**Compact round robot vacuum**

**Who and why**
- People in small flats with hard floors who want dust and hair picked up daily, without an app or any set-up.
- Sold online by a household brand and sent as a single parcel. It must work out of the box, with one on/off control.
- A cheap product: cost decides between otherwise equal solutions.
- 100,000 a year.

**Size and mass**
- Fits under furniture: at most 75 mm high and 260 mm across.
- At most 650 g with its charging lead.

**Performance**
- Travels at 0.2 m/s on a half-full charge.
- Cleans a strip at least 65 mm wide, with 300 Pa of suction.
- Holds 30 g of dust and is emptied by hand without tools.
- Gets away from a wall or chair leg unaided within 10 s.
- Crosses bevelled floor strips 2 mm high.
- Runs for 1 hour at 4.8 W.

**Charging**
- From any 5 V USB supply, through a micro-USB B socket, within 5 hours.

**Loads and safety**
- A hand leaning on the top with 100 N: at the middle, halfway out or near the edge.
- 35 N on the charging socket as the plug is pushed home.
- The 5.6 mm finger probe of IEC 61032 can't reach the fan, even with the dust container out.
- Survives a 0.8 m drop in its parcel.

**Environment**
- Dry rooms with fine dust, hair and fluff. Open stairs needn't be handled.

**Maker**
- A plastics moulder with hand assembly at benches.
- No mould may need more than two side slides.
- Bench tools are hand presses, screwdrivers and soldering irons.

## Design

**1. What the brief comes down to**

One hour at 4.8 W needs 4.8 Wh. The robot must find its way out of corners at very low cost, so every sensor, motor and line of firmware has to earn its place. The hardest steady load is a 100 N hand, about twenty times the robot's own weight.

I use x forward, z up from the floor, and the body's centre as origin.

**2. Turning away from a wall without sensing it**

- Two separately driven wheels with a bumper would work, but they need two gearboxes, switches and a controller.
- I choose one motor driving a two-wheel turret that swivels endlessly, 64 mm ahead of centre. Two idle rollers carry the rear, 140 mm apart. Nothing electrical crosses the swivel.

Both wheels are fast on one axle, at 15 mm either side of the swivel. A vertical shaft on the swivel axis drives the axle through bevel gears of 15 and 12 teeth.

- A tyre pull F at 12 mm radius needs a shaft torque of F × 12 × 15/12 = 15F. That torque also tries to swing the turret.
- A single gripping tyre can resist with F × 15 mm. Equal bevels would give only 12F, and that tyre could hold the turret at the wall.
- With 15:12 the two just balance in this worst case. When both tyres pull equally, their moments cancel and the turret is free to swing.

**3. Motor and gears**

- A 130-size brushed motor lies on its side, higher than the turret and to the left of it. Stages of 10:36, 10:48 and 12:52, then 15:12, reduce by 60.
- At 10,500 rpm the axle turns at 175 rpm: π × 24 mm × 175/min = 0.22 m/s.
- Rated axle torque is 0.7 mN·m × 60 × 0.65 = 27 mN·m, or 2.3 N at the tyres. With half the weight on them and a friction of 0.6, they slip at about 1.6 N. The motor therefore spins or swings the wheels before it stalls.
- At stall the axle sees 144 mN·m, which is 29 N on the bevel teeth. With a 3.2 mm face, a mean module of 0.83 mm and a form factor of 0.29, that is 29 ÷ (3.2 × 0.83 × 0.29) = 38 MPa. Acetal yields at about 65 MPa, so this is acceptable for short stalls.
- Every mesh pairs acetal with nylon, greased.

**4. A dust drawer that leaves sideways**

- A drawer leaving at the rear would have to be over 70 mm wide to hold even a 65 mm slot. The roof under the fan would span that width.
- A drawer across the body carries the slot along its own length. It is 53 mm wide, holds a 76 mm slot, and leaves the rear free for cell and board.
- The slot has a raised throat. A 0.3 mm rubber flap closes it when the fan stops, so dust stays in.
- A TPE lip behind the slot has a 0.5 mm blade raked at 25°, which folds over a floor strip.
- The lid carries the filter and lifts off by thumb.

**5. The fan stack sets the height**

The fan sits over the drawer's filter with its motor upright, so the air path is short and the impeller needs no gearing. From the floor up:

- clearance to 5 mm and drawer to 20.5 mm
- channel roof to 23 mm
- fan and motor to 62.7 mm
- shell top from 64 to 66 mm

At 11,000 rpm the 54 mm impeller has a tip speed of 31 m/s. Half of ρu² is then 580 Pa, so 300 Pa asks for about half of it. A guard with 4.2 mm gaps covers the inlet. The outlet slots are at most 4.8 mm wide between their fingers; at the rounded finger tips a 4.9 mm disc just passes.

**6. Taking a leaning hand past the motor**

Only 1.3 mm separates the motor from the shell. Ribs under the shell therefore stand 0.3 mm above four pillars on the fan housing, which rest on posts of the base.

Over the turret, the load passes from the base through three screws in tension to the gearbox feet, then through deck and thrust washer to the wheels. Each wheel takes 50 N at 4.25 mm from its bearing: 212 N·mm ÷ 2.65 mm³ = 80 MPa in the 3 mm steel axle.

**7. Supply and wiring**

- Two AA NiMH cells give 2.4 V × 2 Ah = 4.8 Wh, with no margin. One protected 18650 cell gives 3.7 V × 1.5 Ah = 5.55 Wh.
- The board at the rear rim holds charger, fuses, motor switch and USB socket. Of these, only the socket is in the model yet; the rest must be chosen and placed. At "off", the slide switch lets the charger work.
- Cell, fan and drive leads have three different plugs, so none fits another's socket. Forks in the base guide the drive leads. No wire is fixed to the shell.

**8. Making it at 100,000 a year**

- *Housings, drawer, rollers, switch slider and fan housing:* injection-moulded ABS, with 1.5 to 2 mm main walls. Vents are open below and ledges are formed through windows, so shell and base need no slides. The drawer tray takes two for its lid windows.
- *Turret, its cover, wheels and gearbox cover:* moulded acetal, because shafts or pins run in most of them. The turret takes two slides for its clip groove.
- *Gears:* moulded acetal and PA6, with gates kept off running faces.
- *Impeller:* moulded PP. *Tyres:* moulded TPE, stretched over a bead. *Lamp window:* moulded PC.
- *Axle and drive shaft:* headed from steel wire with shoulders, so a hand press has a definite stop.
- *Filter, seal, flap and cell pad:* die cut. *Lip:* cut from extruded TPE.
- *Board:* FR4, with soldered parts.
- *Bought:* motors, capacitors, cell, pins, washer, clip, slide switch, charge lamp, connectors, lead and 22 screws.

**9. Assembly and service**

1. Clip the rollers into the base.
2. Put shaft and pinion into the turret, pass it through the gearbox and clip it.
3. Press the output gear on while the shaft's foot can still stand on an anvil. Add gears, motor and gearbox cover.
4. Lay in the axle with its wheels, close the turret, and screw the unit to the base.
5. Build the fan unit and screw it down.
6. Drop in the switch slider, then the board, cell and plugs.
7. Fit lamp window and shell, with six screws from below.
8. Fit lip, flap and lid with its filter to the drawer, and slide it in.

For service, the same six screws free the shell; the drive and fan units then come out by their own screws from above. The user only needs the drawer.

**10. Check against the brief**

| Target | Verdict |
|---|---|
| 75 mm high, 260 mm across | Met: 66 and 230 mm |
| 650 g | Met on estimate: budget 480 g; a sum by piece comes nearer 545 g. To be weighed |
| 0.2 m/s at half charge | 0.22 m/s with 3.7 V at the motor and rated torque; fuses and leads take part of that margin, so to be tested |
| 65 mm strip | Met: 76 mm slot |
| 300 Pa | To be tested |
| 30 g of dust | To be tested: about 90 ml, which fluff fills sooner |
| Emptied without tools | Met: a finger hollow draws the drawer out, and a thumb notch frees its lid |
| Away from a wall in 10 s | To be tested, above all with one tyre gripping. There the torques only balance, before swivel friction, so a higher bevel ratio or closer wheels must add a margin |
| 2 mm strips | To be tested: the turret clears them with 3.6 mm, but the lip hangs 0.8 mm over the floor and must fold, and the wheels must climb |
| 1 hour at 4.8 W | To be tested: 5.55/4.8 = 1.16 h on paper with a new cell. One that has lost 14% falls short, so an 18650 of higher capacity should be specified |
| One control, 5 V micro-USB B | Met: one slide switch and a standard socket; the charger is to draw 0.5 A |
| 5 h charge | 1.5 Ah at 0.5 A is 3 h plus the tail; to be tested |
| 100 N hand | To be tested. At the centre I estimate that 1.2 of the 1.3 mm over the motor closes. That is too close: the shell's top must rise, within the 9 mm of height left. Halfway out to the rear, each 2 mm roller pin takes about 50 N: 25 N × 8.25 mm ÷ 0.79 mm³ = 260 MPa, so the pins' yield strength must be confirmed. Near the edge the robot tips until its base meets the floor |
| 35 N on the socket | To be tested: board posts and solder joints |
| Finger probe | Met by size: 4.2 mm guard gaps, and at most 4.9 mm passes the outlet. With the probe pushed hard, to be tested |
| Parcel drop | To be tested; shell ribs keep the cell in |
| Side slides | Met: two at most |
| Bench tools | Met: presses, screws and soldering; the rest snaps in or is stuck on by hand |
| Low cost | Not costed |

Trade-offs I accept: there is no brush, so heavy grit stays behind. Nothing senses stairs. Not accepted but open: the swivel has no seal against hair, which the brief expects, so a guard must be designed there.

design.py (build123d, millimetres) builds the pieces and their assembly, and ends with product, the parts list, where each made piece names the folder of its shop programs. Its other words: bodies: what moves as one, the first standing still; joins: how the copies of a body hold; joints: a tree, each at 0 in the pose drawn; holds_by: the pair that keeps a setting, or hand, or load; loose: taken away before the rest moves; stops: copies that meet at the end of a range; couples: gears, screws, belts and cables; followers: pushed along until they touch; rolls: how it runs on the floor; cables: drawn only; order: each copy with the way it comes from, and how far; show: about six seconds of the product at work; comes_out: pulls right out; along: threaded on before the wire is fixed; limbs: a latch, tab or flap that bends as part of its piece; yearly: how many are made in a year; spec: the ratings, loads, sizes and flows of such a product; drives: what moves each axis; tools: tool points with their payload. Part 1 of 3:

FILE: design.py
"""Compact round robot vacuum with a bump-and-go turret drive, a centre fan and a side dust drawer.

+x is forward, the drawer leaves toward -y. Housings have their origin on the floor, under their own axis.
"""
from math import acos, asin, atan, copysign, cos, degrees, hypot, pi, radians, sin, sqrt, tan

from build123d import *


# ---- Body
BODY_R = 115
TOP_Z = 66
SEAM_Z = 18.5
UNDER_Z = 5  # floor clearance
WALL = 2
THIN = 1.6  # wall of the inner mouldings
RIB = 1.2
DRAFT = 0.6
LEAD = 0.3  # lead-in of bores and spigots
DIE_CORNER = 0.5  # corner radius of die-cut pieces
FLOOR_Z = UNDER_Z + WALL
SHELL_DRAFT = 2
SHOULDER_R = 13
DISC_R = 81.5
GROOVE_R = 85.5
GROOVE_DEEP = 2
RIM_LOW_Z = 11.3  # lower edge of the white rim
FLAT_R = 102  # the underside is flat to here
LIP_IN_R, LIP_OUT_R, LIP_HIGH = 112.6, 113.7, 1.5  # stepped rim that locates the shell
LIP_PLAY = 0.2

# ---- Vents, lamp window and charging port
VENTS, VENT_PITCH, VENT_W, VENT_TOP_Z = 7, 8, 4.6, 41.3
FINGER_Z, FINGER_R = 25, 1.2
FINGER_RIB_W, FINGER_RIB_DEEP, FINGER_RIB_TOP_Z = 1.5, 2.7, 61
NOTCH_W, NOTCH_Z = 65, 23.5
WINDOW_ANGLE, WINDOW_W, WINDOW_TOP_Z = 182.6, 8.6, 25.4
PORT_ANGLE, PORT_W, PORT_H = 194, 9.5, 5.4
RECESS_R, RECESS_W, RECESS_Z = 113.8, 17, 15  # thins the rim, so that a standard micro-B plug seats

# ---- Screws for plastics, 2.6 mm
SCREW_D, SHORT_SCREW, LONG_SCREW = 2.6, 8, 10
PILOT_D, CLEAR_D, BOSS_D, WELL_D = 2.1, 2.9, 5.5, 5.8
WELL_OUT_D, SOCKET_D, SOCKET_DEEP = 8.6, 5.8, 1
SHELL_SCREW_R, SHELL_SCREW_ANGLES, SHELL_BOSS_Z = 96, (18, 66, 150, 210, 294, 342), 53

# ---- Ribs under the shell's top
TOP_RIB_Z, TOP_RIB_T, TOP_RIB_OVER, TOP_RIB_XS = 53, 1.2, 7, (-21, 15)  # a frame round the fan motor
KEEPER_Y, KEEPER_W, KEEPER_T, KEEPER_WEB_Z, KEEPER_DRAFT = 14, 13, 1.6, 42, 0.5  # two ribs that keep the cell in
RIB_GAP = 0.3  # the ribs stand off, so that the seam closes first

# ---- Dust drawer and its channel
DRAWER_W, DRAWER_TOP_Z = 53, 20.5
DRAWER_END_Y, DRAWER_CORNER_R, TRAY_FLOOR, LID_BEVEL = 62, 4, 1.5, 1
DRAWER_PLAY, ROOF_UNDER_Z = 0.3, 21
ROOF_Z = ROOF_UNDER_Z + WALL
CHANNEL_X = DRAWER_W / 2 + DRAWER_PLAY
CHEEK_W, CHEEK_R, CHEEK_ROUND = 3, 114.5, 1.5  # the channel's walls where they run out under the rim
LEDGE_X, LEDGE_L, LEDGE_YS = 24.6, 14, (-84, -42, 40)
RAMP_L, RAMP_H = 7, 1.4  # on each ledge and on the drawer's nose
REBATE_X, REBATE_START_Y = LEDGE_X - DRAWER_PLAY, -100
GRIP_Y, GRIP_W, GRIP_L, GRIP_DEEP = -101, 26, 10, 4.5  # finger hollow under the drawer
SLOT_X, SLOT_L, SLOT_W, SLOT_FLARE = 14, 76, 6, 1  # floor slot
THROAT_Z, THROAT_LEAN, THROAT_FRONT = 16.8, 3, 2.3
FLAP_SLOPE, FLAP_T, FLAP_W, FLAP_L, FLAP_GLUED, FLAP_OPEN = 45, 0.3, 11.8, SLOT_L + 2, 3.2, 45
FLAP_ROOT = Pos(16.5, 0, 14.5) * Rot(0, -FLAP_SLOPE, 0)  # the throat's upper edge, where the flap bends
SCRAPER_X, SCRAPER_L, SCRAPER_T, SCRAPER_GAP = 7.9, 86, 1.5, 0.8
SCRAPER_BLADE, SCRAPER_RAKE = 0.5, 25
LID_T, LID_PLAY, SKIRT_T, SKIRT_Z, SKIRT_LEAD = 1.5, 0.15, 2.2, 14.7, 35
LID_Z = DRAWER_TOP_Z - LID_T
BARB_YS, BARB_L, BARB_Z, BARB_OUT, THUMB_W = (-66, 26), 8, 16.8, 0.55, 14
GRID_D, GRID_PITCH, GRID_BAR, FILTER_D, FILTER_T = 38, 9.5, 1.5, 44, 0.5
AIR_HOLE_D, SEAL_D, SEAL_T, SEAL_SEAT = 48, 46, 2.5, 0.75
CATCH_Y, CATCH_L, CATCH_W, CATCH_SLOT, CATCH_X, CATCH_BITE = 51, 20, 10, 1.5, 7, 0.6

# ---- Idle rollers
ROLLER_X, ROLLER_Y, ROLLER_D, ROLLER_W, ROLLER_HUB = -51, 70, 20, 9, 10
ROLLER_Z = ROLLER_D / 2
POCKET_L, POCKET_W, POCKET_Z = 27, 19, 21.5
PIN_D, PIN_POINT, ROLLER_PIN_L, GEAR_PIN_L = 2, 0.2, 24, 16
RUN_PLAY, KNURL_BITE = 0.15, 0.08  # of bores that run on a shaft, or grip its knurl
RUN_D, SEAT_D = PIN_D + RUN_PLAY, PIN_D + 0.05
PRONG_Y, PRONG_W, PRONG_SPAN, PRONG_GAP, PRONG_BARB_DROP = 6.5, 2.2, 6.2, 1.4, 0.8

# ---- Turret and wheels
TURRET_X, TURRET_D = 64, 46
WHEEL_D, WHEEL_W, WHEEL_Y, RIM_D, TYRE_BORE, BEAD, WHEEL_HUB_D = 24, 5, 15, 18, 17.6, 0.6, 6
AXLE_Z, AXLE_D, AXLE_L = WHEEL_D / 2, 3, 34.4
AXLE_SEAT_D, SEAT_SHORT, COLLAR_D, COLLAR_L = 3.5, 0.2, 4.6, 1.2  # the crown passes over the wheel's knurl to a larger seat
CASE_L, CASE_W, CASE_WALL = 18, 20, 1.5  # gear case under the turret, inside
TURRET_UNDER_Z, TURRET_Z, TURRET_COVER_Z, TURRET_SCREW_X = 24.9, 26.4, 3.6, 16.5
WASHER_D, WASHER_BORE, WASHER_T = 12, 6.4, 1.6  # nylon washer M6
BEARING_Z, BEARING_L, BEARING_DRAFT = TURRET_Z + WASHER_T, 19, 0.5  # the swivel's bearing, greased
CLIP_Z, CLIP_GROOVE_D, CLIP_T, CLIP_D, CLIP_ANGLE = BEARING_Z + BEARING_L + 0.4, 5, 0.7, 11, 45  # DIN 6799 5
SLEEVE_D, SLEEVE_FOOT_Z, SLEEVE_TOP_Z, SLEEVE_LAND_Z = 6, 22.5, CLIP_Z + 1.8, 26
SHAFT_D, SHAFT_FLOAT = 3, 0.15  # its ends are 2 across, so that their knurls pass the sleeve
SHAFT_Z, SHAFT_LOW_Z, SHAFT_HIGH_Z = 16.8, SLEEVE_FOOT_Z - SHAFT_FLOAT, SLEEVE_TOP_Z + SHAFT_FLOAT  # its foot and its two shoulders

# ---- Gear train, greased: 10:36, 10:48 and 12:52 of module 0.5, then bevel gears 15:12 of module 1, give 60:1
MODULE, PRESSURE, SHIFT, BACKLASH = 0.5, 20, 0.3, 0.12
MOTOR_TEETH, CROWN_TEETH, MOTOR_PINION_BORE = 10, 36, 1.98  # the motor's shaft is knurled to 2.15
CROWN_PINION_TEETH, MIDDLE_TEETH = 10, 48
MIDDLE_PINION_TEETH, OUTPUT_TEETH = 12, 52
SHAFT_TEETH, AXLE_TEETH, BEVEL_MODULE, BEVEL_FACE, BEVEL_BACKLASH, BEVEL_DISC = 15, 12, 1, 3.2, 0.2, 1.1
CROWN_FACE, CROWN_DISC, HUB_D, PINION_L, MIDDLE_WEB_R, OUTPUT_WEB_R = 1.2, 1.3, 5, 5, 9.8, 10.8
BORE_FLOOR = 1.2  # of a blind bore, which a shaft's end is pressed against
DEDENDUM, MESH_CLOSER = 1.4, 0.1  # the spur gears' pins stand closer by the play that the tooth force takes up
MIDDLE_Y = MODULE * (MIDDLE_PINION_TEETH + OUTPUT_TEETH) / 2 - MESH_CLOSER
CROWN_Y = MIDDLE_Y + MODULE * (CROWN_PINION_TEETH + MIDDLE_TEETH) / 2 - MESH_CLOSER
DECK_Z = BEARING_Z + BEARING_L - 3
DECK_UNDER_Z = DECK_Z - WALL
MIDDLE_Z, MIDDLE_PINION_L, MIDDLE_FACE, OUTPUT_Z, OUTPUT_FACE = DECK_Z + 5.8, 4, 2.6, DECK_Z + 6.3, 3
GEAR_TOP_Z, END_PLAY = MIDDLE_Z + MIDDLE_PINION_L + MIDDLE_FACE, 0.25
SHAFT_TOP_Z = GEAR_TOP_Z + 2

# ---- Drive motor, size 130, and the gearbox round it
MOTOR_D, MOTOR_FLATS, MOTOR_L, MOTOR_CAP = 20.1, 15.1, 25, 5
MOTOR_NOSE_D, MOTOR_NOSE, MOTOR_SHAFT_L, TAB_X, TAB_L = 6.1, 1.6, 9, 6.6, 3
MOTOR_TAIL_D, MOTOR_TAIL, TAIL_SEAT_H = 10, 2, 4.6  # the boss on the 130's end cap, and its seat
SPLIT_Z = DECK_Z + MOTOR_FLATS / 2 + 0.05
BOX_TOP_Z = 2 * SPLIT_Z - DECK_Z
CROWN_PITCH_Z = SPLIT_Z - MODULE * (MOTOR_TEETH / 2 + SHIFT)
CROWN_Z = CROWN_PITCH_Z - 1.25 * MODULE - CROWN_DISC
MOTOR_PINION_Y = CROWN_Y + MODULE * CROWN_TEETH / 2 - 1.3  # the end of the motor's shaft
MOTOR_Y = MOTOR_PINION_Y + MOTOR_SHAFT_L
MOTOR_END_PLAY = 0.4
BOX_W, BOX_END_W, BOX_END_Y = 28, 21, MOTOR_Y + MOTOR_L + MOTOR_END_PLAY + THIN
CUP_R, CUP_LOW_Z, COLLAR_Z, DECK_RIB_Z = 27.8, 4.5, 10, 30
BOX_SCREWS, BOX_FEET, FOOT_Z = ((0, -20.5), (-20.5, 42), (20.5, 42)), ((0, -34.5), (-20, 58), (20, 58)), 17
GEAR_PIN_Z = DECK_Z - 0.6

# ---- Fan
IMPELLER_R, IMPELLER_BORE, BLADES, BLADE_IN_R, BLADE_SWEEP, BLADE_T = 27, 1.94, 9, 10, 55, 1.2
PLATE_T = 1.5
SCROLL_Z = ROOF_Z + PLATE_T
BLADE_Z, DISH_Z, BACK_Z, DISH_R, BACK_R, BACK_T = SCROLL_Z + 1, 29, 34.2, 14.5, 20.5, 1.2
SCROLL_TOP_Z, PILLAR_D = 36.5, 8.4
EYE_D, GUARD_SPOKES, GUARD_RINGS, GUARD_GAP = 34, 6, 3, 4.2  # the gaps stop the 5.6 finger probe of IEC 61032
SPIRAL_NEAR_R, SPIRAL_NEAR_Y, SPIRAL_FAR_R, TONGUE_ANGLE = 31, 2, 38, 240
DUCT_END_Y, DUCT_LEFT_X, DUCT_RIGHT_X, DUCT_CORE_RUN = -90, -24, 18, 2
SCROLL_SCREWS, SCROLL_PEGS = ((34, 25), (-35, 28), (34, -22), (-43, -28)), ((-8, 36.5), (8, -34))
FAN_MOTOR_D, FAN_MOTOR_L, FAN_MOTOR_Z, FAN_SCREW_X, FAN_COLLAR_Z = 23.8, 27, 34.2, 7.5, 44  # size 260
FAN_TAB_Z, FAN_SHAFT_L = FAN_MOTOR_L - 3, 7.5

# ---- Cell: a protected 18650, with its thermistor and the roots of its leads under the sleeve
CELL_D, CELL_L, CELL_X, CELL_Y, CELL_Z, CELL_LEAD_R = 18.6, 69, -59, 10, 19, 6
CRADLE_L, SADDLE_Y, CELL_BARB, CELL_FINGER_W = CELL_L + 0.6, 22, 0.8, 16
PAD_W, PAD_L, PAD_T = 11, 30, 4
CELL_FACE, CELL_BARB_X = CELL_D / 2 + 0.1, CELL_D / 2 - CELL_BARB
CELL_BARB_Z = CELL_Z + sqrt((CELL_D / 2) ** 2 - CELL_BARB_X ** 2)
WIRE_D, WIRE_CLIP_XS, WIRE_CLIP_Y = 1.3, (-18, 22), 72

# ---- Board: x runs inward from the charging port, y along the rim
BOARD_T, BOARD_EDGE_R, USB_H = 1.6, 113.1, 2.5
BOARD_Z = SEAM_Z - USB_H / 2 - BOARD_T
BOARD_OUTLINE = ((0, -5), (3.4, -14), (38, -14), (38, 32), (7, 32), (3, 13), (0, 5))
BOARD_SCREWS, BOARD_PEGS = ((9, -9), (33, 27)), ((21, -10.5), (12, 28.5))
PEG_HOLE, PEG_H = 2.3, 5.5  # the pegs enter the board before the switch's lever meets the slider
USB_X, USB_W, USB_L, USB_MOUTH_X = 2.75, 7.5, 5, -0.65  # micro-USB B socket
USB_LEGS, USB_TAILS_X = ((1.5, 3.5, 1.3, 0.6), (4.2, 2.5, 0.85, 0.85)), 4.6  # x, y and the hole's sizes
LAMP_AT, LAMP_PITCH, LAMP_HOLE = (7, 21), 2.54, 0.9
SWITCH_AT, SWITCH_L, SWITCH_W, SWITCH_H = (20, 14), 11.6, 4, 5
LEVER_L, LEVER_W, LEVER_H, SWITCH_TRAVEL, SWITCH_PITCH, SWITCH_HOLE = 2.5, 2, 4, 2.5, 2.5, 0.9
KNOB_L, KNOB_W, KNOB_Z, FUNNEL = 13, 9, 4.6, 1
HEADER_X, HEADER_FLOOR = 33.5, 2
XH, PH = (2.5, 1, 4.9, 5.7, 7), (2, 0.75, 3.9, 4.5, 6)  # JST series: pitch, hole, length beyond the end pins, width, height
HEADERS = {"cell": (-7, 3, XH), "fan": (4, 2, XH), "drive": (15, 2, PH)}  # y, pins, series: no plug fits another's header
PLUG_PROUD = 2.8

# ---- Charging lead
PLUG_W, PLUG_H, PLUG_L, RELIEF_D, RELIEF_L, CORD_D = 10.6, 6, 16, 6, 5.5, 2.8
PLUG_GAP = 0.6
PLUG_SHELL_W, PLUG_SHELL_H, PLUG_SHELL_L = 6.85, 1.8, 5.4  # micro-USB B
CORD_POINTS = ((-55, 3, -5.5), (-84, 13, -13.5), (-100, 30, -16))
A_GRIP, A_SHELL, A_PLUG_AT, A_PLUG_ANGLE = (24, 16, 8), (12, 12, 4.5), (-108, 54), 100  # USB-A
A_PLUG = Pos(*A_PLUG_AT, A_GRIP[2] / 2 - SEAM_Z) * Rot(0, 0, A_PLUG_ANGLE)

ON_FLOOR = (Align.CENTER, Align.CENTER, Align.MIN)
HANGING = (Align.CENTER, Align.CENTER, Align.MAX)
SIDES = (-1, 1)


def polar(r, angle):
    return r * cos(radians(angle)), r * sin(radians(angle))


def lean(height, angle=DRAFT):
    return abs(height) * tan(radians(angle))


BOARD_PLACE = Rot(0, 0, PORT_ANGLE - 180) * Pos(-BOARD_EDGE_R, 0, BOARD_Z)
SHELL_SCREWS = [polar(SHELL_SCREW_R, angle) for angle in SHELL_SCREW_ANGLES]


def on_board(x, y, z=0):
    return tuple((BOARD_PLACE * Pos(x, y, z)).position)


# ---- Features that many pieces share
def drafted(sketch, root, tip, angle=DRAFT):
    """A prism of the sketch from height root to height tip, narrowing toward the tip."""
    face = sketch.face()
    solid = Solid.extrude_taper(face if face.normal_at().Z > 0 else -face, (0, 0, abs(tip - root)), angle)
    return Pos(0, 0, root) * (solid if tip > root else solid.mirror(Plane.XY))


def block(length, width, root, tip, radius=0, angle=DRAFT):
    """A drafted block, length along x and width along y at its root."""
    with BuildSketch() as plan:
        if radius:
            RectangleRounded(length, width, radius)
        else:
            Rectangle(length, width)
    return drafted(plan.sketch, root, tip, angle)


def turned(points):
    """A solid of revolution about z from (radius, height) corners."""
    with BuildPart() as solid:
        with BuildSketch(Plane.XZ):
            Polygon(*points, align=None)
        revolve(axis=Axis.Z)
    return solid.part


def post(d, root, tip, lead=0):
    """A drafted round post, d across at its tip."""
    way = 1 if tip > root else -1
    end = [(d / 2, tip - way * lead), (d / 2 - lead, tip)] if lead else [(d / 2, tip)]
    return turned([(0, root), (d / 2 + lean(tip - root), root), *end, (0, tip)])


def bore(d, mouth, end, lead=LEAD):
    """A cored hole with a lead-in at its mouth."""
    way = 1 if end > mouth else -1
    return turned([(0, mouth), (d / 2 + lead, mouth), (d / 2, mouth + way * lead), (d / 2, end), (0, end)])


def drafted_bore(d, mouth, end):
    """A deep cored hole with draft, d across halfway down."""
    way, slope = 1 if end > mouth else -1, lean(end - mouth) / 2
    return turned([(0, mouth), (d / 2 + slope + LEAD, mouth), (d / 2 + slope, mouth + way * LEAD), (d / 2 - slope, end), (0, end)])


def rib(start, end, thick, root, tip, angle=DRAFT):
    """A straight drafted rib between two points of the plan."""
    run = Vector(end) - Vector(start)
    return Location(Plane(Vector(start) + run / 2, x_dir=run, z_dir=(0, 0, 1))) * block(run.length, thick, root, tip, angle=angle)


def rod(d, low, high):
    return turned([(0, low), (d / 2, low), (d / 2, high), (0, high)])


def section_along_y(points, length):
    """A prism of (x, z) corners, centred on y."""
    with BuildPart() as solid:
        with BuildSketch(Plane.XZ):
            Polygon(*points, align=None)
        extrude(amount=length / 2, both=True)
    return solid.part


def mirrored(half):
    """The whole outline from the (x, z) corners of its right half."""
    return [*half, *[(-x, z) for x, z in reversed(half)]]


def link(start, end, width):
    """The plan of a round-ended lug from start to end."""
    with BuildSketch() as plan:
        SlotCenterPoint(((start[0] + end[0]) / 2, (start[1] + end[1]) / 2), end, width)
    return plan.sketch


# ---- Shell
def shell_r(z):
    return BODY_R - lean(z - SEAM_Z, SHELL_DRAFT)


def dome(inset, groove_grow):
    """The shell's skin, set in by inset."""
    top, groove = TOP_Z - inset, TOP_Z - inset - GROOVE_DEEP
    inner, outer, slope = DISC_R - groove_grow, GROOVE_R + groove_grow, 0.1 + groove_grow / 3
    with BuildPart() as solid:
        with BuildSketch(Plane.XZ) as profile:
            Polygon((0, SEAM_Z), (BODY_R - inset, SEAM_Z), (shell_r(top) - inset, top), (outer, top), (outer - slope, groove),
                    (inner + slope, groove), (inner, top), (0, top), align=None)
            corners = profile.vertices().group_by(Axis.Y)[-1].sort_by(Axis.X)
            fillet(corners[-1], SHOULDER_R - inset)
            fillet([v for v in profile.vertices() if inner - 0.1 < v.X < outer + 0.1], 0.3)
        revolve(axis=Axis.Z)
    return solid.part


def vent_cut():
    """The notch over the drawer and the vent slots, which are open below so that the core forms them."""
    with BuildPart() as cut:
        with BuildSketch(Plane.XZ.offset(BODY_R + 1)) as comb:
            Polygon(*mirrored([(NOTCH_W / 2 + 0.1, SEAM_Z - 1), (NOTCH_W / 2, NOTCH_Z)]), align=None)
            slope = lean(VENT_TOP_Z - NOTCH_Z) / 2
            with GridLocations(VENT_PITCH, 0, VENTS, 1):
                Polygon(*mirrored([(VENT_W / 2 + slope, NOTCH_Z), (VENT_W / 2 - slope, VENT_TOP_Z)]), align=None)
            with Locations((0, NOTCH_Z)):
                Rectangle((VENTS - 1) * VENT_PITCH, FINGER_Z - NOTCH_Z, align=(Align.CENTER, Align.MIN))
            fillet([v for v in comb.vertices() if NOTCH_Z - 0.1 < v.Y < FINGER_Z + 0.1 and abs(v.X) < NOTCH_W / 2 - 1
                    and (v.Y > FINGER_Z - 0.1 or abs(v.X) > (VENTS - 1) * VENT_PITCH / 2 + 1)], FINGER_R)
        extrude(amount=-12)
    return cut.part


def rim_notch(angle, width, root, tip):
    """A notch through the rim, open at height root."""
    return Rot(0, 0, angle) * Pos(BODY_R - 1, 0, 0) * block(6, width, root, tip, angle=1)


def finger_rib():
    """A rib on +x that runs from the shoulder down behind a vent finger."""
    edge, tip_z = shell_r(VENT_TOP_Z) - WALL - FINGER_RIB_DEEP, FINGER_Z + FINGER_R
    with BuildPart() as fin:
        add(turned([(shell_r(tip_z) - WALL + 0.1, tip_z), (edge, VENT_TOP_Z), (edge - 0.3, FINGER_RIB_TOP_Z), (edge + 0.5, FINGER_RIB_TOP_Z),
                    (shell_r(TOP_Z - SHOULDER_R) - WALL / 2, TOP_Z - SHOULDER_R + WALL), (shell_r(tip_z) - WALL / 2, tip_z)]))
        add(Pos(edge, 0, 0) * block(12, FINGER_RIB_W, FINGER_RIB_TOP_Z, FINGER_Z), mode=Mode.INTERSECT)
    return fin.part


def top_frame():
    """Two ribs that bridge the fan's four pillars, and two between them beside the motor."""
    root, bridges = TOP_Z - WALL + 0.5, [(Vector(a), Vector(b)) for a, b in (SCROLL_SCREWS[:2], SCROLL_SCREWS[2:])]
    with BuildPart() as frame:
        for a, b in bridges:
            over = (b - a).normalized() * TOP_RIB_OVER
            add(rib(a - over, b + over, TOP_RIB_T, root, TOP_RIB_Z))
        for x in TOP_RIB_XS:
            add(rib(*[a + (b - a) * ((x - a.X) / (b.X - a.X)) for a, b in bridges], TOP_RIB_T, root, TOP_RIB_Z))
    return frame.part


def cell_keeper():
    """Two ribs with hollow ends that reach down to the cell, and the web between them."""
    root = TOP_Z - WALL + 0.5
    with BuildPart() as keeper:
        with GridLocations(0, 2 * KEEPER_Y, 1, 2):
            add(block(KEEPER_W, KEEPER_T, root, CELL_Z + CELL_D / 2 - 1, angle=KEEPER_DRAFT))
        add(block(RIB + 0.1, 2 * KEEPER_Y, root, KEEPER_WEB_Z, angle=KEEPER_DRAFT))
        with Locations((0, 0, CELL_Z)):
            Cylinder(CELL_D / 2 + RIB_GAP, CELL_L, rotation=(90, 0, 0), mode=Mode.SUBTRACT)
    return keeper.part


def make_shell():
    with BuildPart() as shell:
        add(dome(0, 0))
        add(dome(WALL, 1.8), mode=Mode.SUBTRACT)
        add(post(2 * (LIP_OUT_R + LIP_PLAY), SEAM_Z, SEAM_Z + LIP_HIGH + LIP_PLAY), mode=Mode.SUBTRACT)  # step for the base's lip
        add(vent_cut(), mode=Mode.SUBTRACT)
        with Locations(*[Rot(0, 0, -degrees(acos((k - VENTS / 2) * VENT_PITCH / (BODY_R - WALL)))) for k in range(1, VENTS)]):
            add(finger_rib())
        add(rim_notch(WINDOW_ANGLE, WINDOW_W + 0.6, SEAM_Z, WINDOW_TOP_Z + 0.1), mode=Mode.SUBTRACT)
        add(rim_notch(PORT_ANGLE, PORT_W, SEAM_Z, SEAM_Z + PORT_H / 2), mode=Mode.SUBTRACT)
        with Locations(*[Rot(0, 0, angle) * Pos(SHELL_SCREW_R, 0, 0) for angle in SHELL_SCREW_ANGLES]):  # screw bosses with gussets
            add(post(BOSS_D, TOP_Z - WALL + 0.5, SHELL_BOSS_Z, LEAD))
            add(Pos(5.5, 0, 0) * block(8, RIB, TOP_Z - WALL + 0.5, SHELL_BOSS_Z + 5))
            add(drafted_bore(PILOT_D, SHELL_BOSS_Z, TOP_Z - WALL), mode=Mode.SUBTRACT)
        add(top_frame())
        add(Pos(CELL_X, CELL_Y, 0) * cell_keeper())
    return shell.part


# ---- Base
def dish(inset, rim_r, top):
    """The base's skin, set in by inset, up to height top."""
    run, rise = BODY_R - FLAT_R, RIM_LOW_Z - UNDER_Z
    curve = (run ** 2 + rise ** 2) / (2 * rise)
    low_r = rim_r - 0.15
    knee = UNDER_Z + curve - sqrt((curve - inset) ** 2 - (low_r - FLAT_R) ** 2)
    with BuildPart() as solid:
        with BuildSketch(Plane.XZ):
            with BuildLine():
                Polyline((low_r, knee), (rim_r, top), (0, top), (0, UNDER_Z + inset), (FLAT_R, UNDER_Z + inset))
                RadiusArc((FLAT_R, UNDER_Z + inset), (low_r, knee), inset - curve)
            make_face()
        revolve(axis=Axis.Z)
    return solid.part


def channel(grow, root, tip):
    """The drawer's channel, open toward -y."""
    length = DRAWER_END_Y + BODY_R + 20
    foot = grow + lean(tip - root)
    return Pos(0, DRAWER_END_Y - length / 2, 0) * block(2 * (CHANNEL_X + foot), length + 2 * foot, root, tip, DRAWER_CORNER_R - 0.5 + foot)


def ledge_window():
    """The opening in wall and roof through which the core forms a ledge."""
    return Pos(LEDGE_X + 2.9, 0, 0) * block(6.8, LEDGE_L + 1, ROOF_Z, FLOOR_Z)


def ledge_ramps():
    """What is taken off a pair of ledges, so that they lift a drawer that comes in low."""
    start = -LEDGE_L / 2 - 0.2
    return Rot(0, 0, 90) * section_along_y([(start, FLOOR_Z - RAMP_H), (start + RAMP_L, FLOOR_Z), (start, FLOOR_Z)], 2 * CHANNEL_X + 1)


def prong_slot():
    """The gap between two prongs that clip a roller's pin."""
    half = [(PIN_D / 2 + 0.2, POCKET_Z + WALL), (PIN_D / 2 + 0.03, ROLLER_Z - 0.5), (PRONG_GAP / 2, ROLLER_Z - PRONG_BARB_DROP),
            (PRONG_GAP / 2, ROLLER_Z - 1.2), (PIN_D / 2 + 0.6, ROLLER_Z - 2.8)]
    return section_along_y(mirrored(half), PRONG_W + 0.6)


def cell_finger():
    """A snap finger whose barb reaches over the cell."""
    top = CELL_BARB_Z + 3.5
    with BuildPart() as finger:
        add(section_along_y([(CELL_BARB_X, FLOOR_Z), (CELL_FACE + 2, FLOOR_Z), (CELL_FACE + 1.3, top), (CELL_FACE + 0.4, top),
                             (CELL_BARB_X, CELL_BARB_Z + 0.6)], CELL_FINGER_W + 1))
        add(block(3 * CELL_D, CELL_FINGER_W, FLOOR_Z, top), mode=Mode.INTERSECT)
    return finger.part


def cell_finger_relief():
    """The way from below through which the mould forms that barb."""
    return section_along_y([(CELL_FACE - 3, UNDER_Z), (CELL_FACE + 0.25, UNDER_Z), (CELL_FACE, CELL_BARB_Z - 1.4), (CELL_BARB_X, CELL_BARB_Z),
                            (CELL_BARB_X - 1.2, CELL_BARB_Z)], CELL_FINGER_W + 0.6)


def port_recess():
    """The recess inside the rim for the board's nose."""
    top = SEAM_Z + LIP_HIGH
    return post(2 * RECESS_R, top, RECESS_Z) & rim_notch(PORT_ANGLE, RECESS_W, top, RECESS_Z)


def make_base():
    with BuildPart() as base:
        add(dish(0, BODY_R, SEAM_Z))
        add(post(2 * LIP_OUT_R, SEAM_Z, SEAM_Z + LIP_HIGH))
        with BuildPart():  # the rim rises into the shell's notch
            add(post(2 * (BODY_R - lean(ROOF_Z - SEAM_Z)), SEAM_Z, ROOF_Z))
            add(Pos(0, -BODY_R, 0) * block(NOTCH_W - 0.5, 20, SEAM_Z, ROOF_Z), mode=Mode.INTERSECT)
        with BuildPart() as cheeks:
            add(post(2 * CHEEK_R, RIM_LOW_Z, UNDER_Z))
            add(Pos(0, -BODY_R, 0) * block(2 * (CHANNEL_X + CHEEK_W), 2 * (BODY_R - FLAT_R) + 20, RIM_LOW_Z, UNDER_Z), mode=Mode.INTERSECT)
            fillet(cheeks.edges().filter_by(lambda edge: edge.center().Z < RIM_LOW_Z - 1 and edge.center().Y < -FLAT_R + 1), CHEEK_ROUND)
        add(dish(WALL, LIP_IN_R, ROOF_Z), mode=Mode.SUBTRACT)

        # Drawer channel, with its air hole, ledges and catch
        with BuildPart():
            add(channel(WALL, UNDER_Z + 1, ROOF_Z))
            add(dish(1, LIP_IN_R + 0.6, ROOF_Z), mode=Mode.INTERSECT)
        add(channel(0, UNDER_Z, ROOF_UNDER_Z), mode=Mode.SUBTRACT)
        add(bore(AIR_HOLE_D, ROOF_Z, ROOF_UNDER_Z), mode=Mode.SUBTRACT)
        for turn in (0, 180):
            with Locations(*[Pos(0, y, 0) * Rot(0, 0, turn) for y in LEDGE_YS]):
                add(ledge_window(), mode=Mode.SUBTRACT)
        with BuildSketch(Plane.XY.offset(UNDER_Z)):
            with Locations(*[(side * CHANNEL_X, y) for side in SIDES for y in LEDGE_YS]):
                Rectangle(2 * (CHANNEL_X - LEDGE_X), LEDGE_L)
        extrude(amount=WALL)
        with Locations(*[(0, y) for y in LEDGE_YS]):
            add(ledge_ramps(), mode=Mode.SUBTRACT)
        with BuildSketch(Plane.XY.offset(ROOF_UNDER_Z)) as catch_slot:
            with Locations((CATCH_SLOT / 2, CATCH_Y)):
                Rectangle(CATCH_L + CATCH_SLOT, CATCH_W + 2 * CATCH_SLOT)
            with Locations((0, CATCH_Y)):
                Rectangle(CATCH_L, CATCH_W, mode=Mode.SUBTRACT)
            fillet(catch_slot.vertices(), 0.6)
        extrude(amount=WALL, mode=Mode.SUBTRACT)
        with Locations(Pos(CATCH_X, CATCH_Y, 0) * Rot(0, 0, 90)):
            add(section_along_y(mirrored([(2.2, ROOF_UNDER_Z), (0.4, DRAWER_TOP_Z - CATCH_BITE)]), 4))

        # Collar and posts for the drive unit
        with Locations((TURRET_X, 0)):
            add(post(2 * (CUP_R + THIN), FLOOR_Z, COLLAR_Z))
            add(turned([(0, UNDER_Z), (CUP_R + 0.1, UNDER_Z), (CUP_R + 0.2, COLLAR_Z - LEAD), (CUP_R + 0.2 + LEAD, COLLAR_Z), (0, COLLAR_Z)]), mode=Mode.SUBTRACT)
            with Locations(*BOX_FEET):
                add(post(BOSS_D, UNDER_Z + 1, FOOT_Z, LEAD))
                add(drafted_bore(PILOT_D, FOOT_Z, FLOOR_Z + 0.3), mode=Mode.SUBTRACT)

        # Posts for the fan, each tied to the channel
        for x, y in SCROLL_SCREWS:
            tie = copysign(abs(x) - CHANNEL_X - 1, x)
            with Locations((x, y)):
                add(post(BOSS_D, FLOOR_Z, ROOF_Z))
                add(Pos(-tie / 2, 0, 0) * block(abs(tie), RIB + 0.2, FLOOR_Z, ROOF_Z - 3))
                add(drafted_bore(PILOT_D, ROOF_Z, FLOOR_Z), mode=Mode.SUBTRACT)

        # Deep wells for the shell's screws
        with Locations(*SHELL_SCREWS):
            add(post(WELL_OUT_D, FLOOR_Z, SHELL_BOSS_Z + SOCKET_DEEP))
            add(post(WELL_D, UNDER_Z, SHELL_BOSS_Z - WALL), mode=Mode.SUBTRACT)
            add(bore(SOCKET_D, SHELL_BOSS_Z + SOCKET_DEEP, SHELL_BOSS_Z), mode=Mode.SUBTRACT)
            add(rod(CLEAR_D, SHELL_BOSS_Z - WALL, SHELL_BOSS_Z), mode=Mode.SUBTRACT)

        # Roller pockets: saddles in the walls bear the pin, prongs keep it in
        with Locations(*[(ROLLER_X, side * ROLLER_Y) for side in SIDES]):
            add(block(POCKET_L + 2 * THIN, POCKET_W + 2 * THIN, FLOOR_Z, POCKET_Z + WALL, 3.5))
            add(block(PIN_D + 2 * THIN + 0.4, ROLLER_PIN_L + 2 * THIN + 0.6, FLOOR_Z, ROLLER_Z + PIN_D / 2 + WALL))
            add(block(POCKET_L, POCKET_W, UNDER_Z, POCKET_Z, 2), mode=Mode.SUBTRACT)
            add(section_along_y(mirrored([(PIN_D / 2 + 0.5, UNDER_Z), (PIN_D / 2 + 0.05, ROLLER_Z)]), ROLLER_PIN_L + 0.4), mode=Mode.SUBTRACT)
            with Locations((0, 0, ROLLER_Z)):
                Cylinder(PIN_D / 2 + 0.05, ROLLER_PIN_L + 0.4, rotation=(90, 0, 0), mode=Mode.SUBTRACT)
            with Locations(*[(0, side * PRONG_Y) for side in SIDES]):
                add(block(PRONG_SPAN, PRONG_W + 0.2, POCKET_Z, ROLLER_Z - 2.8))
                add(prong_slot(), mode=Mode.SUBTRACT)

        # Cradle for the 18650 cell: two saddles, two end walls and two snap fingers
        with Locations((CELL_X, CELL_Y)):
            with Locations(*[(0, side * SADDLE_Y) for side in SIDES]):
                add(block(CELL_D + 4, RIB + 0.2, FLOOR_Z, CELL_Z - 3))
            with Locations((0, 0, CELL_Z)):
                Cylinder(CELL_D / 2 + 0.02, CELL_L, rotation=(90, 0, 0), mode=Mode.SUBTRACT)
            with Locations(*[(0, side * (CRADLE_L + THIN) / 2) for side in SIDES]):
                add(block(CELL_D - 4, THIN, FLOOR_Z, CELL_Z - 4))
            with PolarLocations(0, 2):
                add(cell_finger())
                add(cell_finger_relief(), mode=Mode.SUBTRACT)

        # Forks that guide the drive motor's wires
        with Locations(*[Pos(x, WIRE_CLIP_Y, 0) * Rot(0, 0, 90) for x in WIRE_CLIP_XS]):
            add(block(8, RIB + 0.2, FLOOR_Z, FLOOR_Z + 8))
            add(section_along_y(mirrored([(WIRE_D + 0.2, FLOOR_Z + 1.5), (WIRE_D + 0.3, FLOOR_Z + 7), (WIRE_D + 1, FLOOR_Z + 8)]), 3), mode=Mode.SUBTRACT)

        # Posts and pegs for the board, and the opening whose ends stop the switch's slider
        with Locations(*[on_board(x, y, -BOARD_Z) for x, y in BOARD_SCREWS]):
            add(post(BOSS_D, UNDER_Z + 1.2, BOARD_Z))
            add(drafted_bore(PILOT_D, BOARD_Z, FLOOR_Z + 0.3), mode=Mode.SUBTRACT)
        with Locations(*[BOARD_PLACE * Pos(x, y, -BOARD_Z) for x, y in BOARD_PEGS]):
            add(block(6, RIB + 0.2, UNDER_Z + 1.2, BOARD_Z))
            add(post(PIN_D, UNDER_Z + 1.2, BOARD_Z + PEG_H, 2 * LEAD))
        with Locations(BOARD_PLACE * Pos(*SWITCH_AT, -BOARD_Z)):
            add(block(KNOB_W + 0.6, KNOB_L + SWITCH_TRAVEL + 0.1, UNDER_Z, FLOOR_Z, 1), mode=Mode.SUBTRACT)
        add(rim_notch(PORT_ANGLE, PORT_W, SEAM_Z + LIP_HIGH, SEAM_Z - PORT_H / 2), mode=Mode.SUBTRACT)
        add(port_recess(), mode=Mode.SUBTRACT)
    return base.part


def make_lamp_window():
    """The white tab: it straddles the base's lip, and the charge lamp shines through it."""
    outer, inner, crotch = BODY_R - 0.2, LIP_IN_R - 1.3, SEAM_Z + LIP_HIGH + 0.1
    with BuildPart() as window:
        with BuildSketch(Plane.XZ):
            Polygon((outer, SEAM_Z), (outer - 0.2, WINDOW_TOP_Z), (inner + 0.6, WINDOW_TOP_Z), (inner, SEAM_Z), (LIP_IN_R - 0.15, SEAM_Z),
                    (LIP_IN_R - 0.1, crotch), (LIP_OUT_R + 0.08, crotch), (LIP_OUT_R + 0.1, SEAM_Z), align=None)
        revolve(axis=Axis.Z)
        add(Pos(BODY_R, 0, 0) * block(12, WINDOW_W, SEAM_Z, WINDOW_TOP_Z, angle=1), mode=Mode.INTERSECT)
    return window.part


# ---- Dust drawer
def drawer_plan(inset, corner=0.8):
    with BuildSketch() as plan:
        with Locations((0, DRAWER_END_Y - inset)):
            Rectangle(DRAWER_W - 2 * inset, 2 * BODY_R, align=(Align.CENTER, Align.MAX))
        Circle(BODY_R - inset, mode=Mode.INTERSECT)
        fillet(plan.vertices().group_by(Axis.Y)[-1], max(DRAWER_CORNER_R - inset, corner))
        fillet([v for v in plan.vertices() if v.Y < -BODY_R / 2 and abs(v.X) > DRAWER_W / 4], corner)
    return plan.sketch


def barb_window():
    """The opening in the tray's wall for a barb of the lid."""
    inner, outer, low, high = DRAWER_W / 2 - THIN - 0.5, DRAWER_W / 2 + 0.5, BARB_Z - 1.2, BARB_Z + 0.8
    return section_along_y([(inner, low), (outer, low), (outer, high), (inner, high)], BARB_L + 1)


def barb_relief():
    """The notch in the lid's flange through which the cavity forms a barb."""
    return Pos(DRAWER_W / 2 - THIN - LID_PLAY + 1.8, 0, 0) * block(4, BARB_L + 0.4, DRAWER_TOP_Z, BARB_Z + 0.2)


def lid_seat():
    """The tray's rim is lower by the lid's thickness, but for the end that shows."""
    return post(2 * (BODY_R - THIN), DRAWER_TOP_Z, LID_Z)


def thumb_notch():
    return Pos(CATCH_X, DRAWER_END_Y - THIN / 2, 0) * block(THUMB_W, 2 * THIN, DRAWER_TOP_Z, BARB_Z)


def over_flap_seat():
    """All that lies over the sloping mouth of the throat."""
    return FLAP_ROOT * block(3 * FLAP_W, 2 * SLOT_L, 0, FLAP_W, angle=0)


def throat():
    """The wall round the floor slot; its mouth slopes toward the rear, away from the filter."""
    with BuildPart() as wall:
        with Locations((SLOT_X + (THROAT_FRONT - RIB) / 2, 0)):
            add(block(RIB + SLOT_W + THROAT_FRONT, SLOT_L + 2 * THIN, UNDER_Z + TRAY_FLOOR, THROAT_Z, 1))
        add(over_flap_seat(), mode=Mode.SUBTRACT)
    return wall.part


BARB_PLACES = [Pos(0, y, 0) * Rot(0, 0, turn) for turn in (0, 180) for y in BARB_YS]


def make_drawer_tray():
    floor, inner_x, shelf = UNDER_Z + TRAY_FLOOR, DRAWER_W / 2 - THIN, FLOOR_Z + TRAY_FLOOR
    with BuildPart() as tray:
        add(drafted(drawer_plan(0), DRAWER_TOP_Z, UNDER_Z))
        fillet(tray.faces().sort_by(Axis.Z)[0].edges(), 0.6)
        add(drafted(drawer_plan(THIN), DRAWER_TOP_Z, floor), mode=Mode.SUBTRACT)
        add(lid_seat(), mode=Mode.SUBTRACT)

        # Rebates that run on the base's ledges, with a lead-in at the nose
        run, nose = DRAWER_END_Y - REBATE_START_Y, DRAWER_END_Y - RAMP_L
        with BuildPart():
            for side in SIDES:
                with Locations((side * (inner_x - 0.7), REBATE_START_Y + run / 2 - 1.5)):
                    add(block(2.8, run + 0.6, floor, shelf))
                with Locations(Pos(side * (inner_x - 0.6), nose, 0) * Rot(0, 0, 90)):
                    add(section_along_y([(0, shelf), (RAMP_L, shelf), (RAMP_L, shelf + RAMP_H)], 2.4))
            add(drafted(drawer_plan(THIN / 2), DRAWER_TOP_Z, UNDER_Z), mode=Mode.INTERSECT)
        for side in SIDES:
            with Locations((side * (REBATE_X + 2), REBATE_START_Y + run / 2 + 1)):
                add(block(4, run + 2, UNDER_Z, FLOOR_Z), mode=Mode.SUBTRACT)
            with Locations(Pos(side * (REBATE_X + 2), nose, 0) * Rot(0, 0, 90)):
                add(section_along_y([(0, FLOOR_Z), (RAMP_L, FLOOR_Z), (RAMP_L, FLOOR_Z + RAMP_H)], 3.8), mode=Mode.SUBTRACT)

        # Floor slot with a flared mouth and a raised throat, and the lip's slot right behind it
        add(throat())
        with Locations((SLOT_X, 0)):
            add(block(SLOT_W, SLOT_L, UNDER_Z, THROAT_Z, 1.5, THROAT_LEAN), mode=Mode.SUBTRACT)
            add(block(SLOT_W + 2 * SLOT_FLARE, SLOT_L + 2 * SLOT_FLARE, UNDER_Z, floor, 1.5 + SLOT_FLARE, 45), mode=Mode.SUBTRACT)
        with Locations((SCRAPER_X, 0)):
            add(block(SCRAPER_T + 0.2, SCRAPER_L + 0.4, floor, UNDER_Z), mode=Mode.SUBTRACT)

        # Finger hollow
        with Locations((0, GRIP_Y)):
            add(block(GRIP_W + 2 * THIN - 0.4, GRIP_L + 2 * THIN - 0.4, floor, UNDER_Z + GRIP_DEEP + TRAY_FLOOR, 4.5, 8))
            add(block(GRIP_W, GRIP_L, UNDER_Z, UNDER_Z + GRIP_DEEP, 3, 8), mode=Mode.SUBTRACT)

        # Windows and a thumb notch for the lid
        with Locations(*BARB_PLACES):
            add(barb_window(), mode=Mode.SUBTRACT)
        add(thumb_notch(), mode=Mode.SUBTRACT)
    return tray.part


def make_drawer_lid():
    inset = THIN + LID_PLAY
    edge, skirt = DRAWER_W / 2 - inset, drawer_plan(inset, SKIRT_T)
    with BuildPart() as lid:  # its flange lies on the tray's rim, and its tapered skirt finds the mouth
        add(drafted(drawer_plan(0), LID_Z, DRAWER_TOP_Z))
        add(rod(2 * (BODY_R - inset + 0.05), LID_Z, DRAWER_TOP_Z), mode=Mode.INTERSECT)
        with Locations(*BARB_PLACES):
            add(barb_relief(), mode=Mode.SUBTRACT)
        extrude(Pos(0, 0, BARB_Z) * skirt, LID_Z - BARB_Z, dir=(0, 0, 1))
        add(drafted(skirt, BARB_Z, SKIRT_Z, SKIRT_LEAD))
        add(drafted(drawer_plan(inset + SKIRT_T), SKIRT_Z, LID_Z), mode=Mode.SUBTRACT)
        with Locations(*BARB_PLACES):  # barbs, ramped both ways for emptying
            add(section_along_y([(edge - 1.6, SKIRT_Z), (edge, BARB_Z - 1.1), (edge + BARB_OUT, BARB_Z), (edge + BARB_OUT, BARB_Z + 0.2),
                                 (edge - 0.3, BARB_Z + 1.1), (edge - 1.6, BARB_Z + 1.1)], BARB_L))
        with BuildSketch(Plane.XY.offset(LID_Z)):  # grid that backs the filter
            with GridLocations(GRID_PITCH, GRID_PITCH, 4, 4):
                Rectangle(GRID_PITCH - GRID_BAR, GRID_PITCH - GRID_BAR)
            Circle(GRID_D / 2, mode=Mode.INTERSECT)
        extrude(amount=LID_T, mode=Mode.SUBTRACT)
        with Locations(Pos(CATCH_X, CATCH_Y, 0) * Rot(0, 0, 90)):  # dimple for the catch
            add(section_along_y(mirrored([(1.5, DRAWER_TOP_Z), (0.45, DRAWER_TOP_Z - CATCH_BITE - 0.03)]), 5.5), mode=Mode.SUBTRACT)
        with Locations(Pos(0, DRAWER_END_Y, DRAWER_TOP_Z) * Rot(0, 0, 90)):  # bevel that lifts the air seal on
            add(section_along_y([(-LID_BEVEL, 0), (0, -LID_BEVEL), (0, 0)], DRAWER_W), mode=Mode.SUBTRACT)
    return lid.part


def make_dust_flap():
    with BuildPart() as flap:  # the air lifts it into a roof between throat and filter; it falls shut when the fan stops
        with BuildSketch():
            with Locations((FLAP_GLUED - FLAP_W / 2, 0)):
                RectangleRounded(FLAP_W, FLAP_L, DIE_CORNER)
        extrude(amount=FLAP_T)
    return flap.part


def make_filter():
    with BuildPart() as mesh:
        Cylinder(FILTER_D / 2, FILTER_T, align=ON_FLOOR)
    return mesh.part


def make_air_seal():
    with BuildPart() as seal:  # soft foam of 5 kPa, drawn at its free thickness: the lid squeezes it by 30%
        with BuildSketch():
            Circle(SEAL_D / 2)
            Circle(GRID_D / 2, mode=Mode.SUBTRACT)
        extrude(amount=SEAL_T)
    return seal.part


def scraper_section():
    """A head that lies on the tray's floor, a bead that springs out under it, and a thin blade that trails, so that it folds over a floor strip."""
    half, floor, root = SCRAPER_T / 2, UNDER_Z + TRAY_FLOOR, UNDER_Z - 0.7
    bead, head, blade = half + 0.5, half + 0.9, SCRAPER_BLADE / cos(radians(SCRAPER_RAKE))
    tip = bead - lean(root - SCRAPER_GAP, SCRAPER_RAKE)
    return [(tip, SCRAPER_GAP), (bead, root), *mirrored([(bead, UNDER_Z), (half, UNDER_Z), (half, floor), (head, floor), (head, floor + 1)]),
            (-bead, UNDER_Z - 0.3), (bead - blade, root), (tip - blade, SCRAPER_GAP)]


def make_scraper_lip():
    with BuildPart() as lip:
        with BuildSketch(Plane.XZ):
            Polygon(*scraper_section(), align=None)
        extrude(amount=SCRAPER_L / 2, both=True)
    return lip.part


# ---- Gears
def toothed(teeth, flank, root_r):
    """A gear's outline from the (radius, half angle) points of a flank; the first tooth lies along +x."""
    start_r, foot = flank[0]
    with BuildLine() as tooth:
        for side in SIDES:
            Spline(*[polar(r, side * angle) for r, angle in flank])
            if root_r < start_r:
                Line(polar(root_r, side * foot), polar(start_r, side * foot))
        ThreePointArc(*[polar(flank[-1][0], side * flank[-1][1]) for side in (-1, 0, 1)])
        ThreePointArc(polar(root_r, foot), polar(root_r, 180 / teeth), polar(root_r, 360 / teeth - foot))
    return Face(Wire([edge.rotate(Axis.Z, 360 * k / teeth) for k in range(teeth) for edge in tooth.edges()]))


def spur_outline(teeth, shift):
    """Involute teeth."""
    pitch_r = MODULE * teeth / 2
    base_r = pitch_r * cos(radians(PRESSURE))
    tip_r, root_r = pitch_r + MODULE * (1 + shift), pitch_r - MODULE * (DEDENDUM - shift)
    thick = MODULE * (pi / 2 + 2 * shift * tan(radians(PRESSURE))) - BACKLASH / 2

    def half_angle(r):
        roll = acos(min(base_r / r, 1))
        return degrees(thick / (2 * pitch_r) + involute(radians(PRESSURE)) - involute(roll))

    start_r = max(root_r, base_r)
    return toothed(teeth, [(r, half_angle(r)) for r in (start_r + (tip_r - start_r) * k / 4 for k in range(5))], root_r)


def involute(angle):
    return tan(angle) - angle


def spur(teeth, shift, low, high):
    with BuildPart() as wheel:
        extrude(Pos(0, 0, low) * spur_outline(teeth, shift), high - low, dir=(0, 0, 1))
    return wheel.part


def crown(teeth, pinion_teeth):
    """A disc on z = 0 with face teeth on top, which are the pinion's rack at each radius."""
    pitch_r, pinion_r = MODULE * teeth / 2, MODULE * pinion_teeth / 2
    base_r = pinion_r * cos(radians(PRESSURE))
    axis_z = CROWN_DISC + pinion_r + MODULE * (1.25 + SHIFT)
    tip_z = CROWN_DISC + 2.1 * MODULE
    thick = MODULE * (pi / 2 + 2 * SHIFT * tan(radians(PRESSURE)))
    inner, outer = pitch_r - 0.1, pitch_r - 0.1 + CROWN_FACE
    with BuildPart() as tooth:
        for r in (inner, outer):
            roll_r = r * pinion_teeth / teeth
            slope = acos(base_r / roll_r)
            half = roll_r * (pi / pinion_teeth - thick / (2 * pinion_r) - involute(radians(PRESSURE)) + involute(slope)) - BACKLASH / 3
            width = lambda z: half - (z - axis_z + roll_r) * tan(slope)
            with BuildSketch(Plane.YZ.offset(r)):
                Polygon(*mirrored([(width(CROWN_DISC - 0.05), CROWN_DISC - 0.05), (max(width(tip_z), 0.08), tip_z)]), align=None)
        loft(ruled=True)
    with BuildPart() as wheel:
        Cylinder(outer + 0.15, CROWN_DISC, align=ON_FLOOR)
        with PolarLocations(0, teeth):
            add(tooth.part)
    return wheel.part


CONE_L = BEVEL_MODULE * hypot(SHAFT_TEETH, AXLE_TEETH) / 2


def bevel_cones(teeth, mate):
    """The angles of a bevel gear's root, pitch and tip cones."""
    return [atan(teeth / mate) + atan(depth * BEVEL_MODULE / CONE_L) for depth in (-1.25, 0, 1)]


def bevel_heights(teeth, mate):
    """From the cones' apex to the gear's front, and to the disc behind its teeth, which clears the mate's rim."""
    return (CONE_L - BEVEL_FACE) * cos(bevel_cones(teeth, mate)[0]), BEVEL_MODULE * (mate / 2 + 1)

def bevel(teeth, mate):
    """Straight bevel teeth with spherical involute flanks, on a disc. The cones' apex is the origin, and the gear lies along +z."""
    root, pitch, tip = bevel_cones(teeth, mate)
    base = asin(sin(pitch) * cos(radians(PRESSURE)))
    front, back = bevel_heights(teeth, mate)
    toe, rim_r = CONE_L - BEVEL_FACE, BEVEL_MODULE * (teeth + 1) / 2

    def roll(cone):
        return acos(min(cos(cone) / cos(base), 1)) / sin(base) - acos(min(tan(base) / tan(cone), 1))

    half = (pi - BEVEL_BACKLASH / BEVEL_MODULE) / (2 * teeth) + roll(pitch)
    start = max(root, base)
    flank = [(tan(cone), degrees(half - roll(cone))) for cone in (start + (tip - start) * k / 6 for k in range(7))]
    sections = [Pos(0, 0, z) * toothed(teeth, [(z * slope, angle) for slope, angle in flank], z * tan(root)) for z in (front / 2, back)]
    with BuildPart() as gear:
        loft(sections, ruled=True)
        add(turned([(0, front), (toe * sin(root) - 0.1, front), (toe * sin(tip + 0.05), toe * cos(tip + 0.05)), (rim_r, front / 2), (rim_r, back), (0, back)]),
            mode=Mode.INTERSECT)
        add(rod(2 * rim_r, back, back + BEVEL_DISC))
    return gear.part


def make_motor_pinion():
    with BuildPart() as pinion:
        add(spur(MOTOR_TEETH, SHIFT, 0, PINION_L + BORE_FLOOR))
        add(bore(MOTOR_PINION_BORE, 0, PINION_L), mode=Mode.SUBTRACT)
    return pinion.part


def make_crown_gear():
    collar, top = MIDDLE_Z - CROWN_Z, GEAR_TOP_Z - CROWN_Z
    with BuildPart() as gear:
        add(crown(CROWN_TEETH, MOTOR_TEETH))
        add(turned([(0, CROWN_DISC), (3.6, CROWN_DISC), (3.25, collar), (0, collar)]))
        add(spur(CROWN_PINION_TEETH, SHIFT, collar, top))
        add(bore(RUN_D, 0, top / 2), mode=Mode.SUBTRACT)
        add(post(RUN_D, top, top / 2), mode=Mode.SUBTRACT)
    return gear.part


def make_middle_gear():
    top = MIDDLE_PINION_L + MIDDLE_FACE
    with BuildPart() as gear:
        add(spur(MIDDLE_PINION_TEETH, SHIFT, 0, MIDDLE_PINION_L))
        add(spur(MIDDLE_TEETH, -SHIFT, MIDDLE_PINION_L, top))
        add(turned([(HUB_D / 2 + 1, top), (HUB_D / 2 + 1.2, top - 1), (MIDDLE_WEB_R - 0.2, top - 1), (MIDDLE_WEB_R, top)]), mode=Mode.SUBTRACT)
        add(bore(RUN_D, 0, top), mode=Mode.SUBTRACT)
    return gear.part


def make_output_gear():
    low = OUTPUT_Z - SHAFT_HIGH_Z
    high, top = low + OUTPUT_FACE, low + OUTPUT_FACE + 2
    with BuildPart() as gear:
        add(spur(OUTPUT_TEETH, -SHIFT, low, high))
        add(turned([(HUB_D / 2 - 0.5, high), (HUB_D / 2 - 0.5, high - 1.4), (OUTPUT_WEB_R - 0.2, high - 1.4), (OUTPUT_WEB_R, high)]), mode=Mode.SUBTRACT)
        add(post(HUB_D, low, 0))
        add(post(HUB_D, low, top))
        add(bore(PIN_D - KNURL_BITE, 0, top), mode=Mode.SUBTRACT)
    return gear.part


def make_shaft_pinion():
    (front, back), top = bevel_heights(SHAFT_TEETH, AXLE_TEETH), SHAFT_LOW_Z - AXLE_Z
    with BuildPart() as pinion:  # its hub takes the tooth force to the foot of the turret's sleeve
        add(bevel(SHAFT_TEETH, AXLE_TEETH))
        web = front + THIN
        add(turned([(0, web), (web - 2, web), (back + BEVEL_DISC - 2.2, back + BEVEL_DISC), (0, back + BEVEL_DISC)]), mode=Mode.SUBTRACT)
        add(post(HUB_D, web, top))
        add(bore(PIN_D - KNURL_BITE, top, front), mode=Mode.SUBTRACT)
    return pinion.part


AXLE_CROWN_YS = bevel_heights(AXLE_TEETH, SHAFT_TEETH)[0], CASE_W / 2 - 0.1


def make_axle_crown():
    front, hub_end = AXLE_CROWN_YS
    with BuildPart() as gear:  # its hub takes the tooth force to the wall of the case
        add(bevel(AXLE_TEETH, SHAFT_TEETH))
        add(post(WHEEL_HUB_D, bevel_heights(AXLE_TEETH, SHAFT_TEETH)[1], hub_end))
        add(bore(AXLE_SEAT_D - KNURL_BITE, front, hub_end), mode=Mode.SUBTRACT)
    return gear.part


def steel_pin(length):
    with BuildPart() as pin:
        Cylinder(PIN_D / 2, length, align=ON_FLOOR)
        chamfer(pin.edges().filter_by(GeomType.CIRCLE), PIN_POINT)
    return pin.part


def stepped(steps, start):
    """The (radius, height) corners of a shaft with pointed ends, from the (diameter, end) of its steps."""
    starts = [start, *[end for d, end in steps]]
    corners = [(d / 2, z) for (d, end), low in zip(steps, starts) for z in (low, end)]
    (first, _), (last, end) = corners[0], corners[-1]
    return [(0, start), (first - PIN_POINT, start), (first, start + PIN_POINT), *corners[1:-1], (last, end - PIN_POINT), (last - PIN_POINT, end), (0, end)]


SHAFT_PROFILE = stepped([(PIN_D, SHAFT_LOW_Z), (SHAFT_D, SHAFT_HIGH_Z), (PIN_D, SHAFT_TOP_Z)], SHAFT_Z)
AXLE_PROFILE = stepped([(AXLE_D, AXLE_CROWN_YS[0] - COLLAR_L), (COLLAR_D, AXLE_CROWN_YS[0]), (AXLE_SEAT_D, AXLE_CROWN_YS[1] - SEAT_SHORT), (AXLE_D, AXLE_L / 2)], -AXLE_L / 2)


def make_drive_shaft():
    return turned(SHAFT_PROFILE)  # both gears are pressed over knurls, up to its shoulders


def make_axle():
    return turned(AXLE_PROFILE)  # knurled under the wheels, and under the crown, which is pressed up to the collar


# ---- Turret and wheels
def turret_case(root, tip):
    """One half of the case round the axle's crown, with half bearings at its open edge."""
    with BuildPart() as case:
        add(block(CASE_L + 2 * CASE_WALL + 2 * lean(tip - root), CASE_W + 2 * CASE_WALL + 2 * lean(tip - root), root, tip, 2))
        add(block(CASE_L, CASE_W, tip, root, 1), mode=Mode.SUBTRACT)
        with Locations((0, 0, AXLE_Z)):
            Cylinder((AXLE_D + RUN_PLAY) / 2, AXLE_L, rotation=(90, 0, 0), mode=Mode.SUBTRACT)
    return case.part


def sleeve_r(z):
    return SLEEVE_D / 2 + lean(BEARING_Z + BEARING_L - z, BEARING_DRAFT)


def make_turret():
    with BuildPart() as turret:
        add(post(TURRET_D, TURRET_UNDER_Z, TURRET_Z))
        add(turret_case(TURRET_UNDER_Z, AXLE_Z))
        add(post(SLEEVE_D, TURRET_UNDER_Z, SLEEVE_FOOT_Z))
        sleeve, groove, clip_top = sleeve_r(CLIP_Z), CLIP_GROOVE_D / 2, CLIP_Z + CLIP_T + 0.1
        add(turned([(0, TURRET_Z), (sleeve_r(TURRET_Z), TURRET_Z), (sleeve, CLIP_Z), (groove, CLIP_Z), (groove, clip_top),
                    (sleeve, clip_top), (sleeve, SLEEVE_TOP_Z - LEAD), (sleeve - LEAD, SLEEVE_TOP_Z), (0, SLEEVE_TOP_Z)]))
        land = (SHAFT_D + RUN_PLAY) / 2  # the shaft runs in this land, close to its pinion, and in the gearbox's cover
        add(bore(2 * land, SLEEVE_FOOT_Z, SLEEVE_LAND_Z), mode=Mode.SUBTRACT)
        add(turned([(0, SLEEVE_LAND_Z), (land, SLEEVE_LAND_Z), (land + lean(SLEEVE_TOP_Z - SLEEVE_LAND_Z, BEARING_DRAFT), SLEEVE_TOP_Z), (0, SLEEVE_TOP_Z)]), mode=Mode.SUBTRACT)
        with PolarLocations(TURRET_SCREW_X, 2):
            add(post(BOSS_D, TURRET_UNDER_Z, AXLE_Z, LEAD))
            add(Pos(-4.2, 0, 0) * block(4.6, RIB + 0.2, TURRET_UNDER_Z, AXLE_Z + 2))
            add(drafted_bore(PILOT_D, AXLE_Z, TURRET_UNDER_Z), mode=Mode.SUBTRACT)
    return turret.part


def make_turret_cover():
    floor = TURRET_COVER_Z + CASE_WALL
    with BuildPart() as cover:
        with BuildSketch(Plane.XY.offset(TURRET_COVER_Z)):
            Circle(TURRET_D / 2)
            with Locations(*[(0, side * (CASE_W / 2 + CASE_WALL + 0.3 + TURRET_D / 2)) for side in SIDES]):
                Rectangle(WHEEL_D, TURRET_D, mode=Mode.SUBTRACT)
        extrude(amount=CASE_WALL)
        add(turret_case(floor, AXLE_Z))
        with PolarLocations(TURRET_SCREW_X, 2):
            add(post(WELL_OUT_D, floor, AXLE_Z + SOCKET_DEEP))
            add(post(WELL_D, TURRET_COVER_Z, AXLE_Z - WALL), mode=Mode.SUBTRACT)
            add(bore(SOCKET_D, AXLE_Z + SOCKET_DEEP, AXLE_Z), mode=Mode.SUBTRACT)
            add(rod(CLEAR_D, AXLE_Z - WALL, AXLE_Z), mode=Mode.SUBTRACT)
    return cover.part


def make_wheel():
    side, rim, hub = WHEEL_W / 2, RIM_D / 2, WHEEL_HUB_D / 2
    nose, seat = WHEEL_Y - CASE_W / 2 - CASE_WALL - 0.2, AXLE_L / 2 - WHEEL_Y
    with BuildPart() as wheel:  # the bead on its rim keys the tyre; the axle bottoms in its hub
        add(turned([(0, -nose), (hub, -nose), (hub + 0.1, -0.75), (rim - 1.6, -0.75), (rim - 1.5, -side), (rim, -side), (rim, -0.8), (rim + BEAD, -0.4),
                    (rim + BEAD, 0.4), (rim, 0.8), (rim, side), (rim - 1.5, side), (rim - 1.6, 0.75), (hub + 0.1, 0.75), (hub, seat + BORE_FLOOR),
                    (0, seat + BORE_FLOOR)]))
        add(bore(AXLE_D - KNURL_BITE, -nose, seat), mode=Mode.SUBTRACT)
    return wheel.part
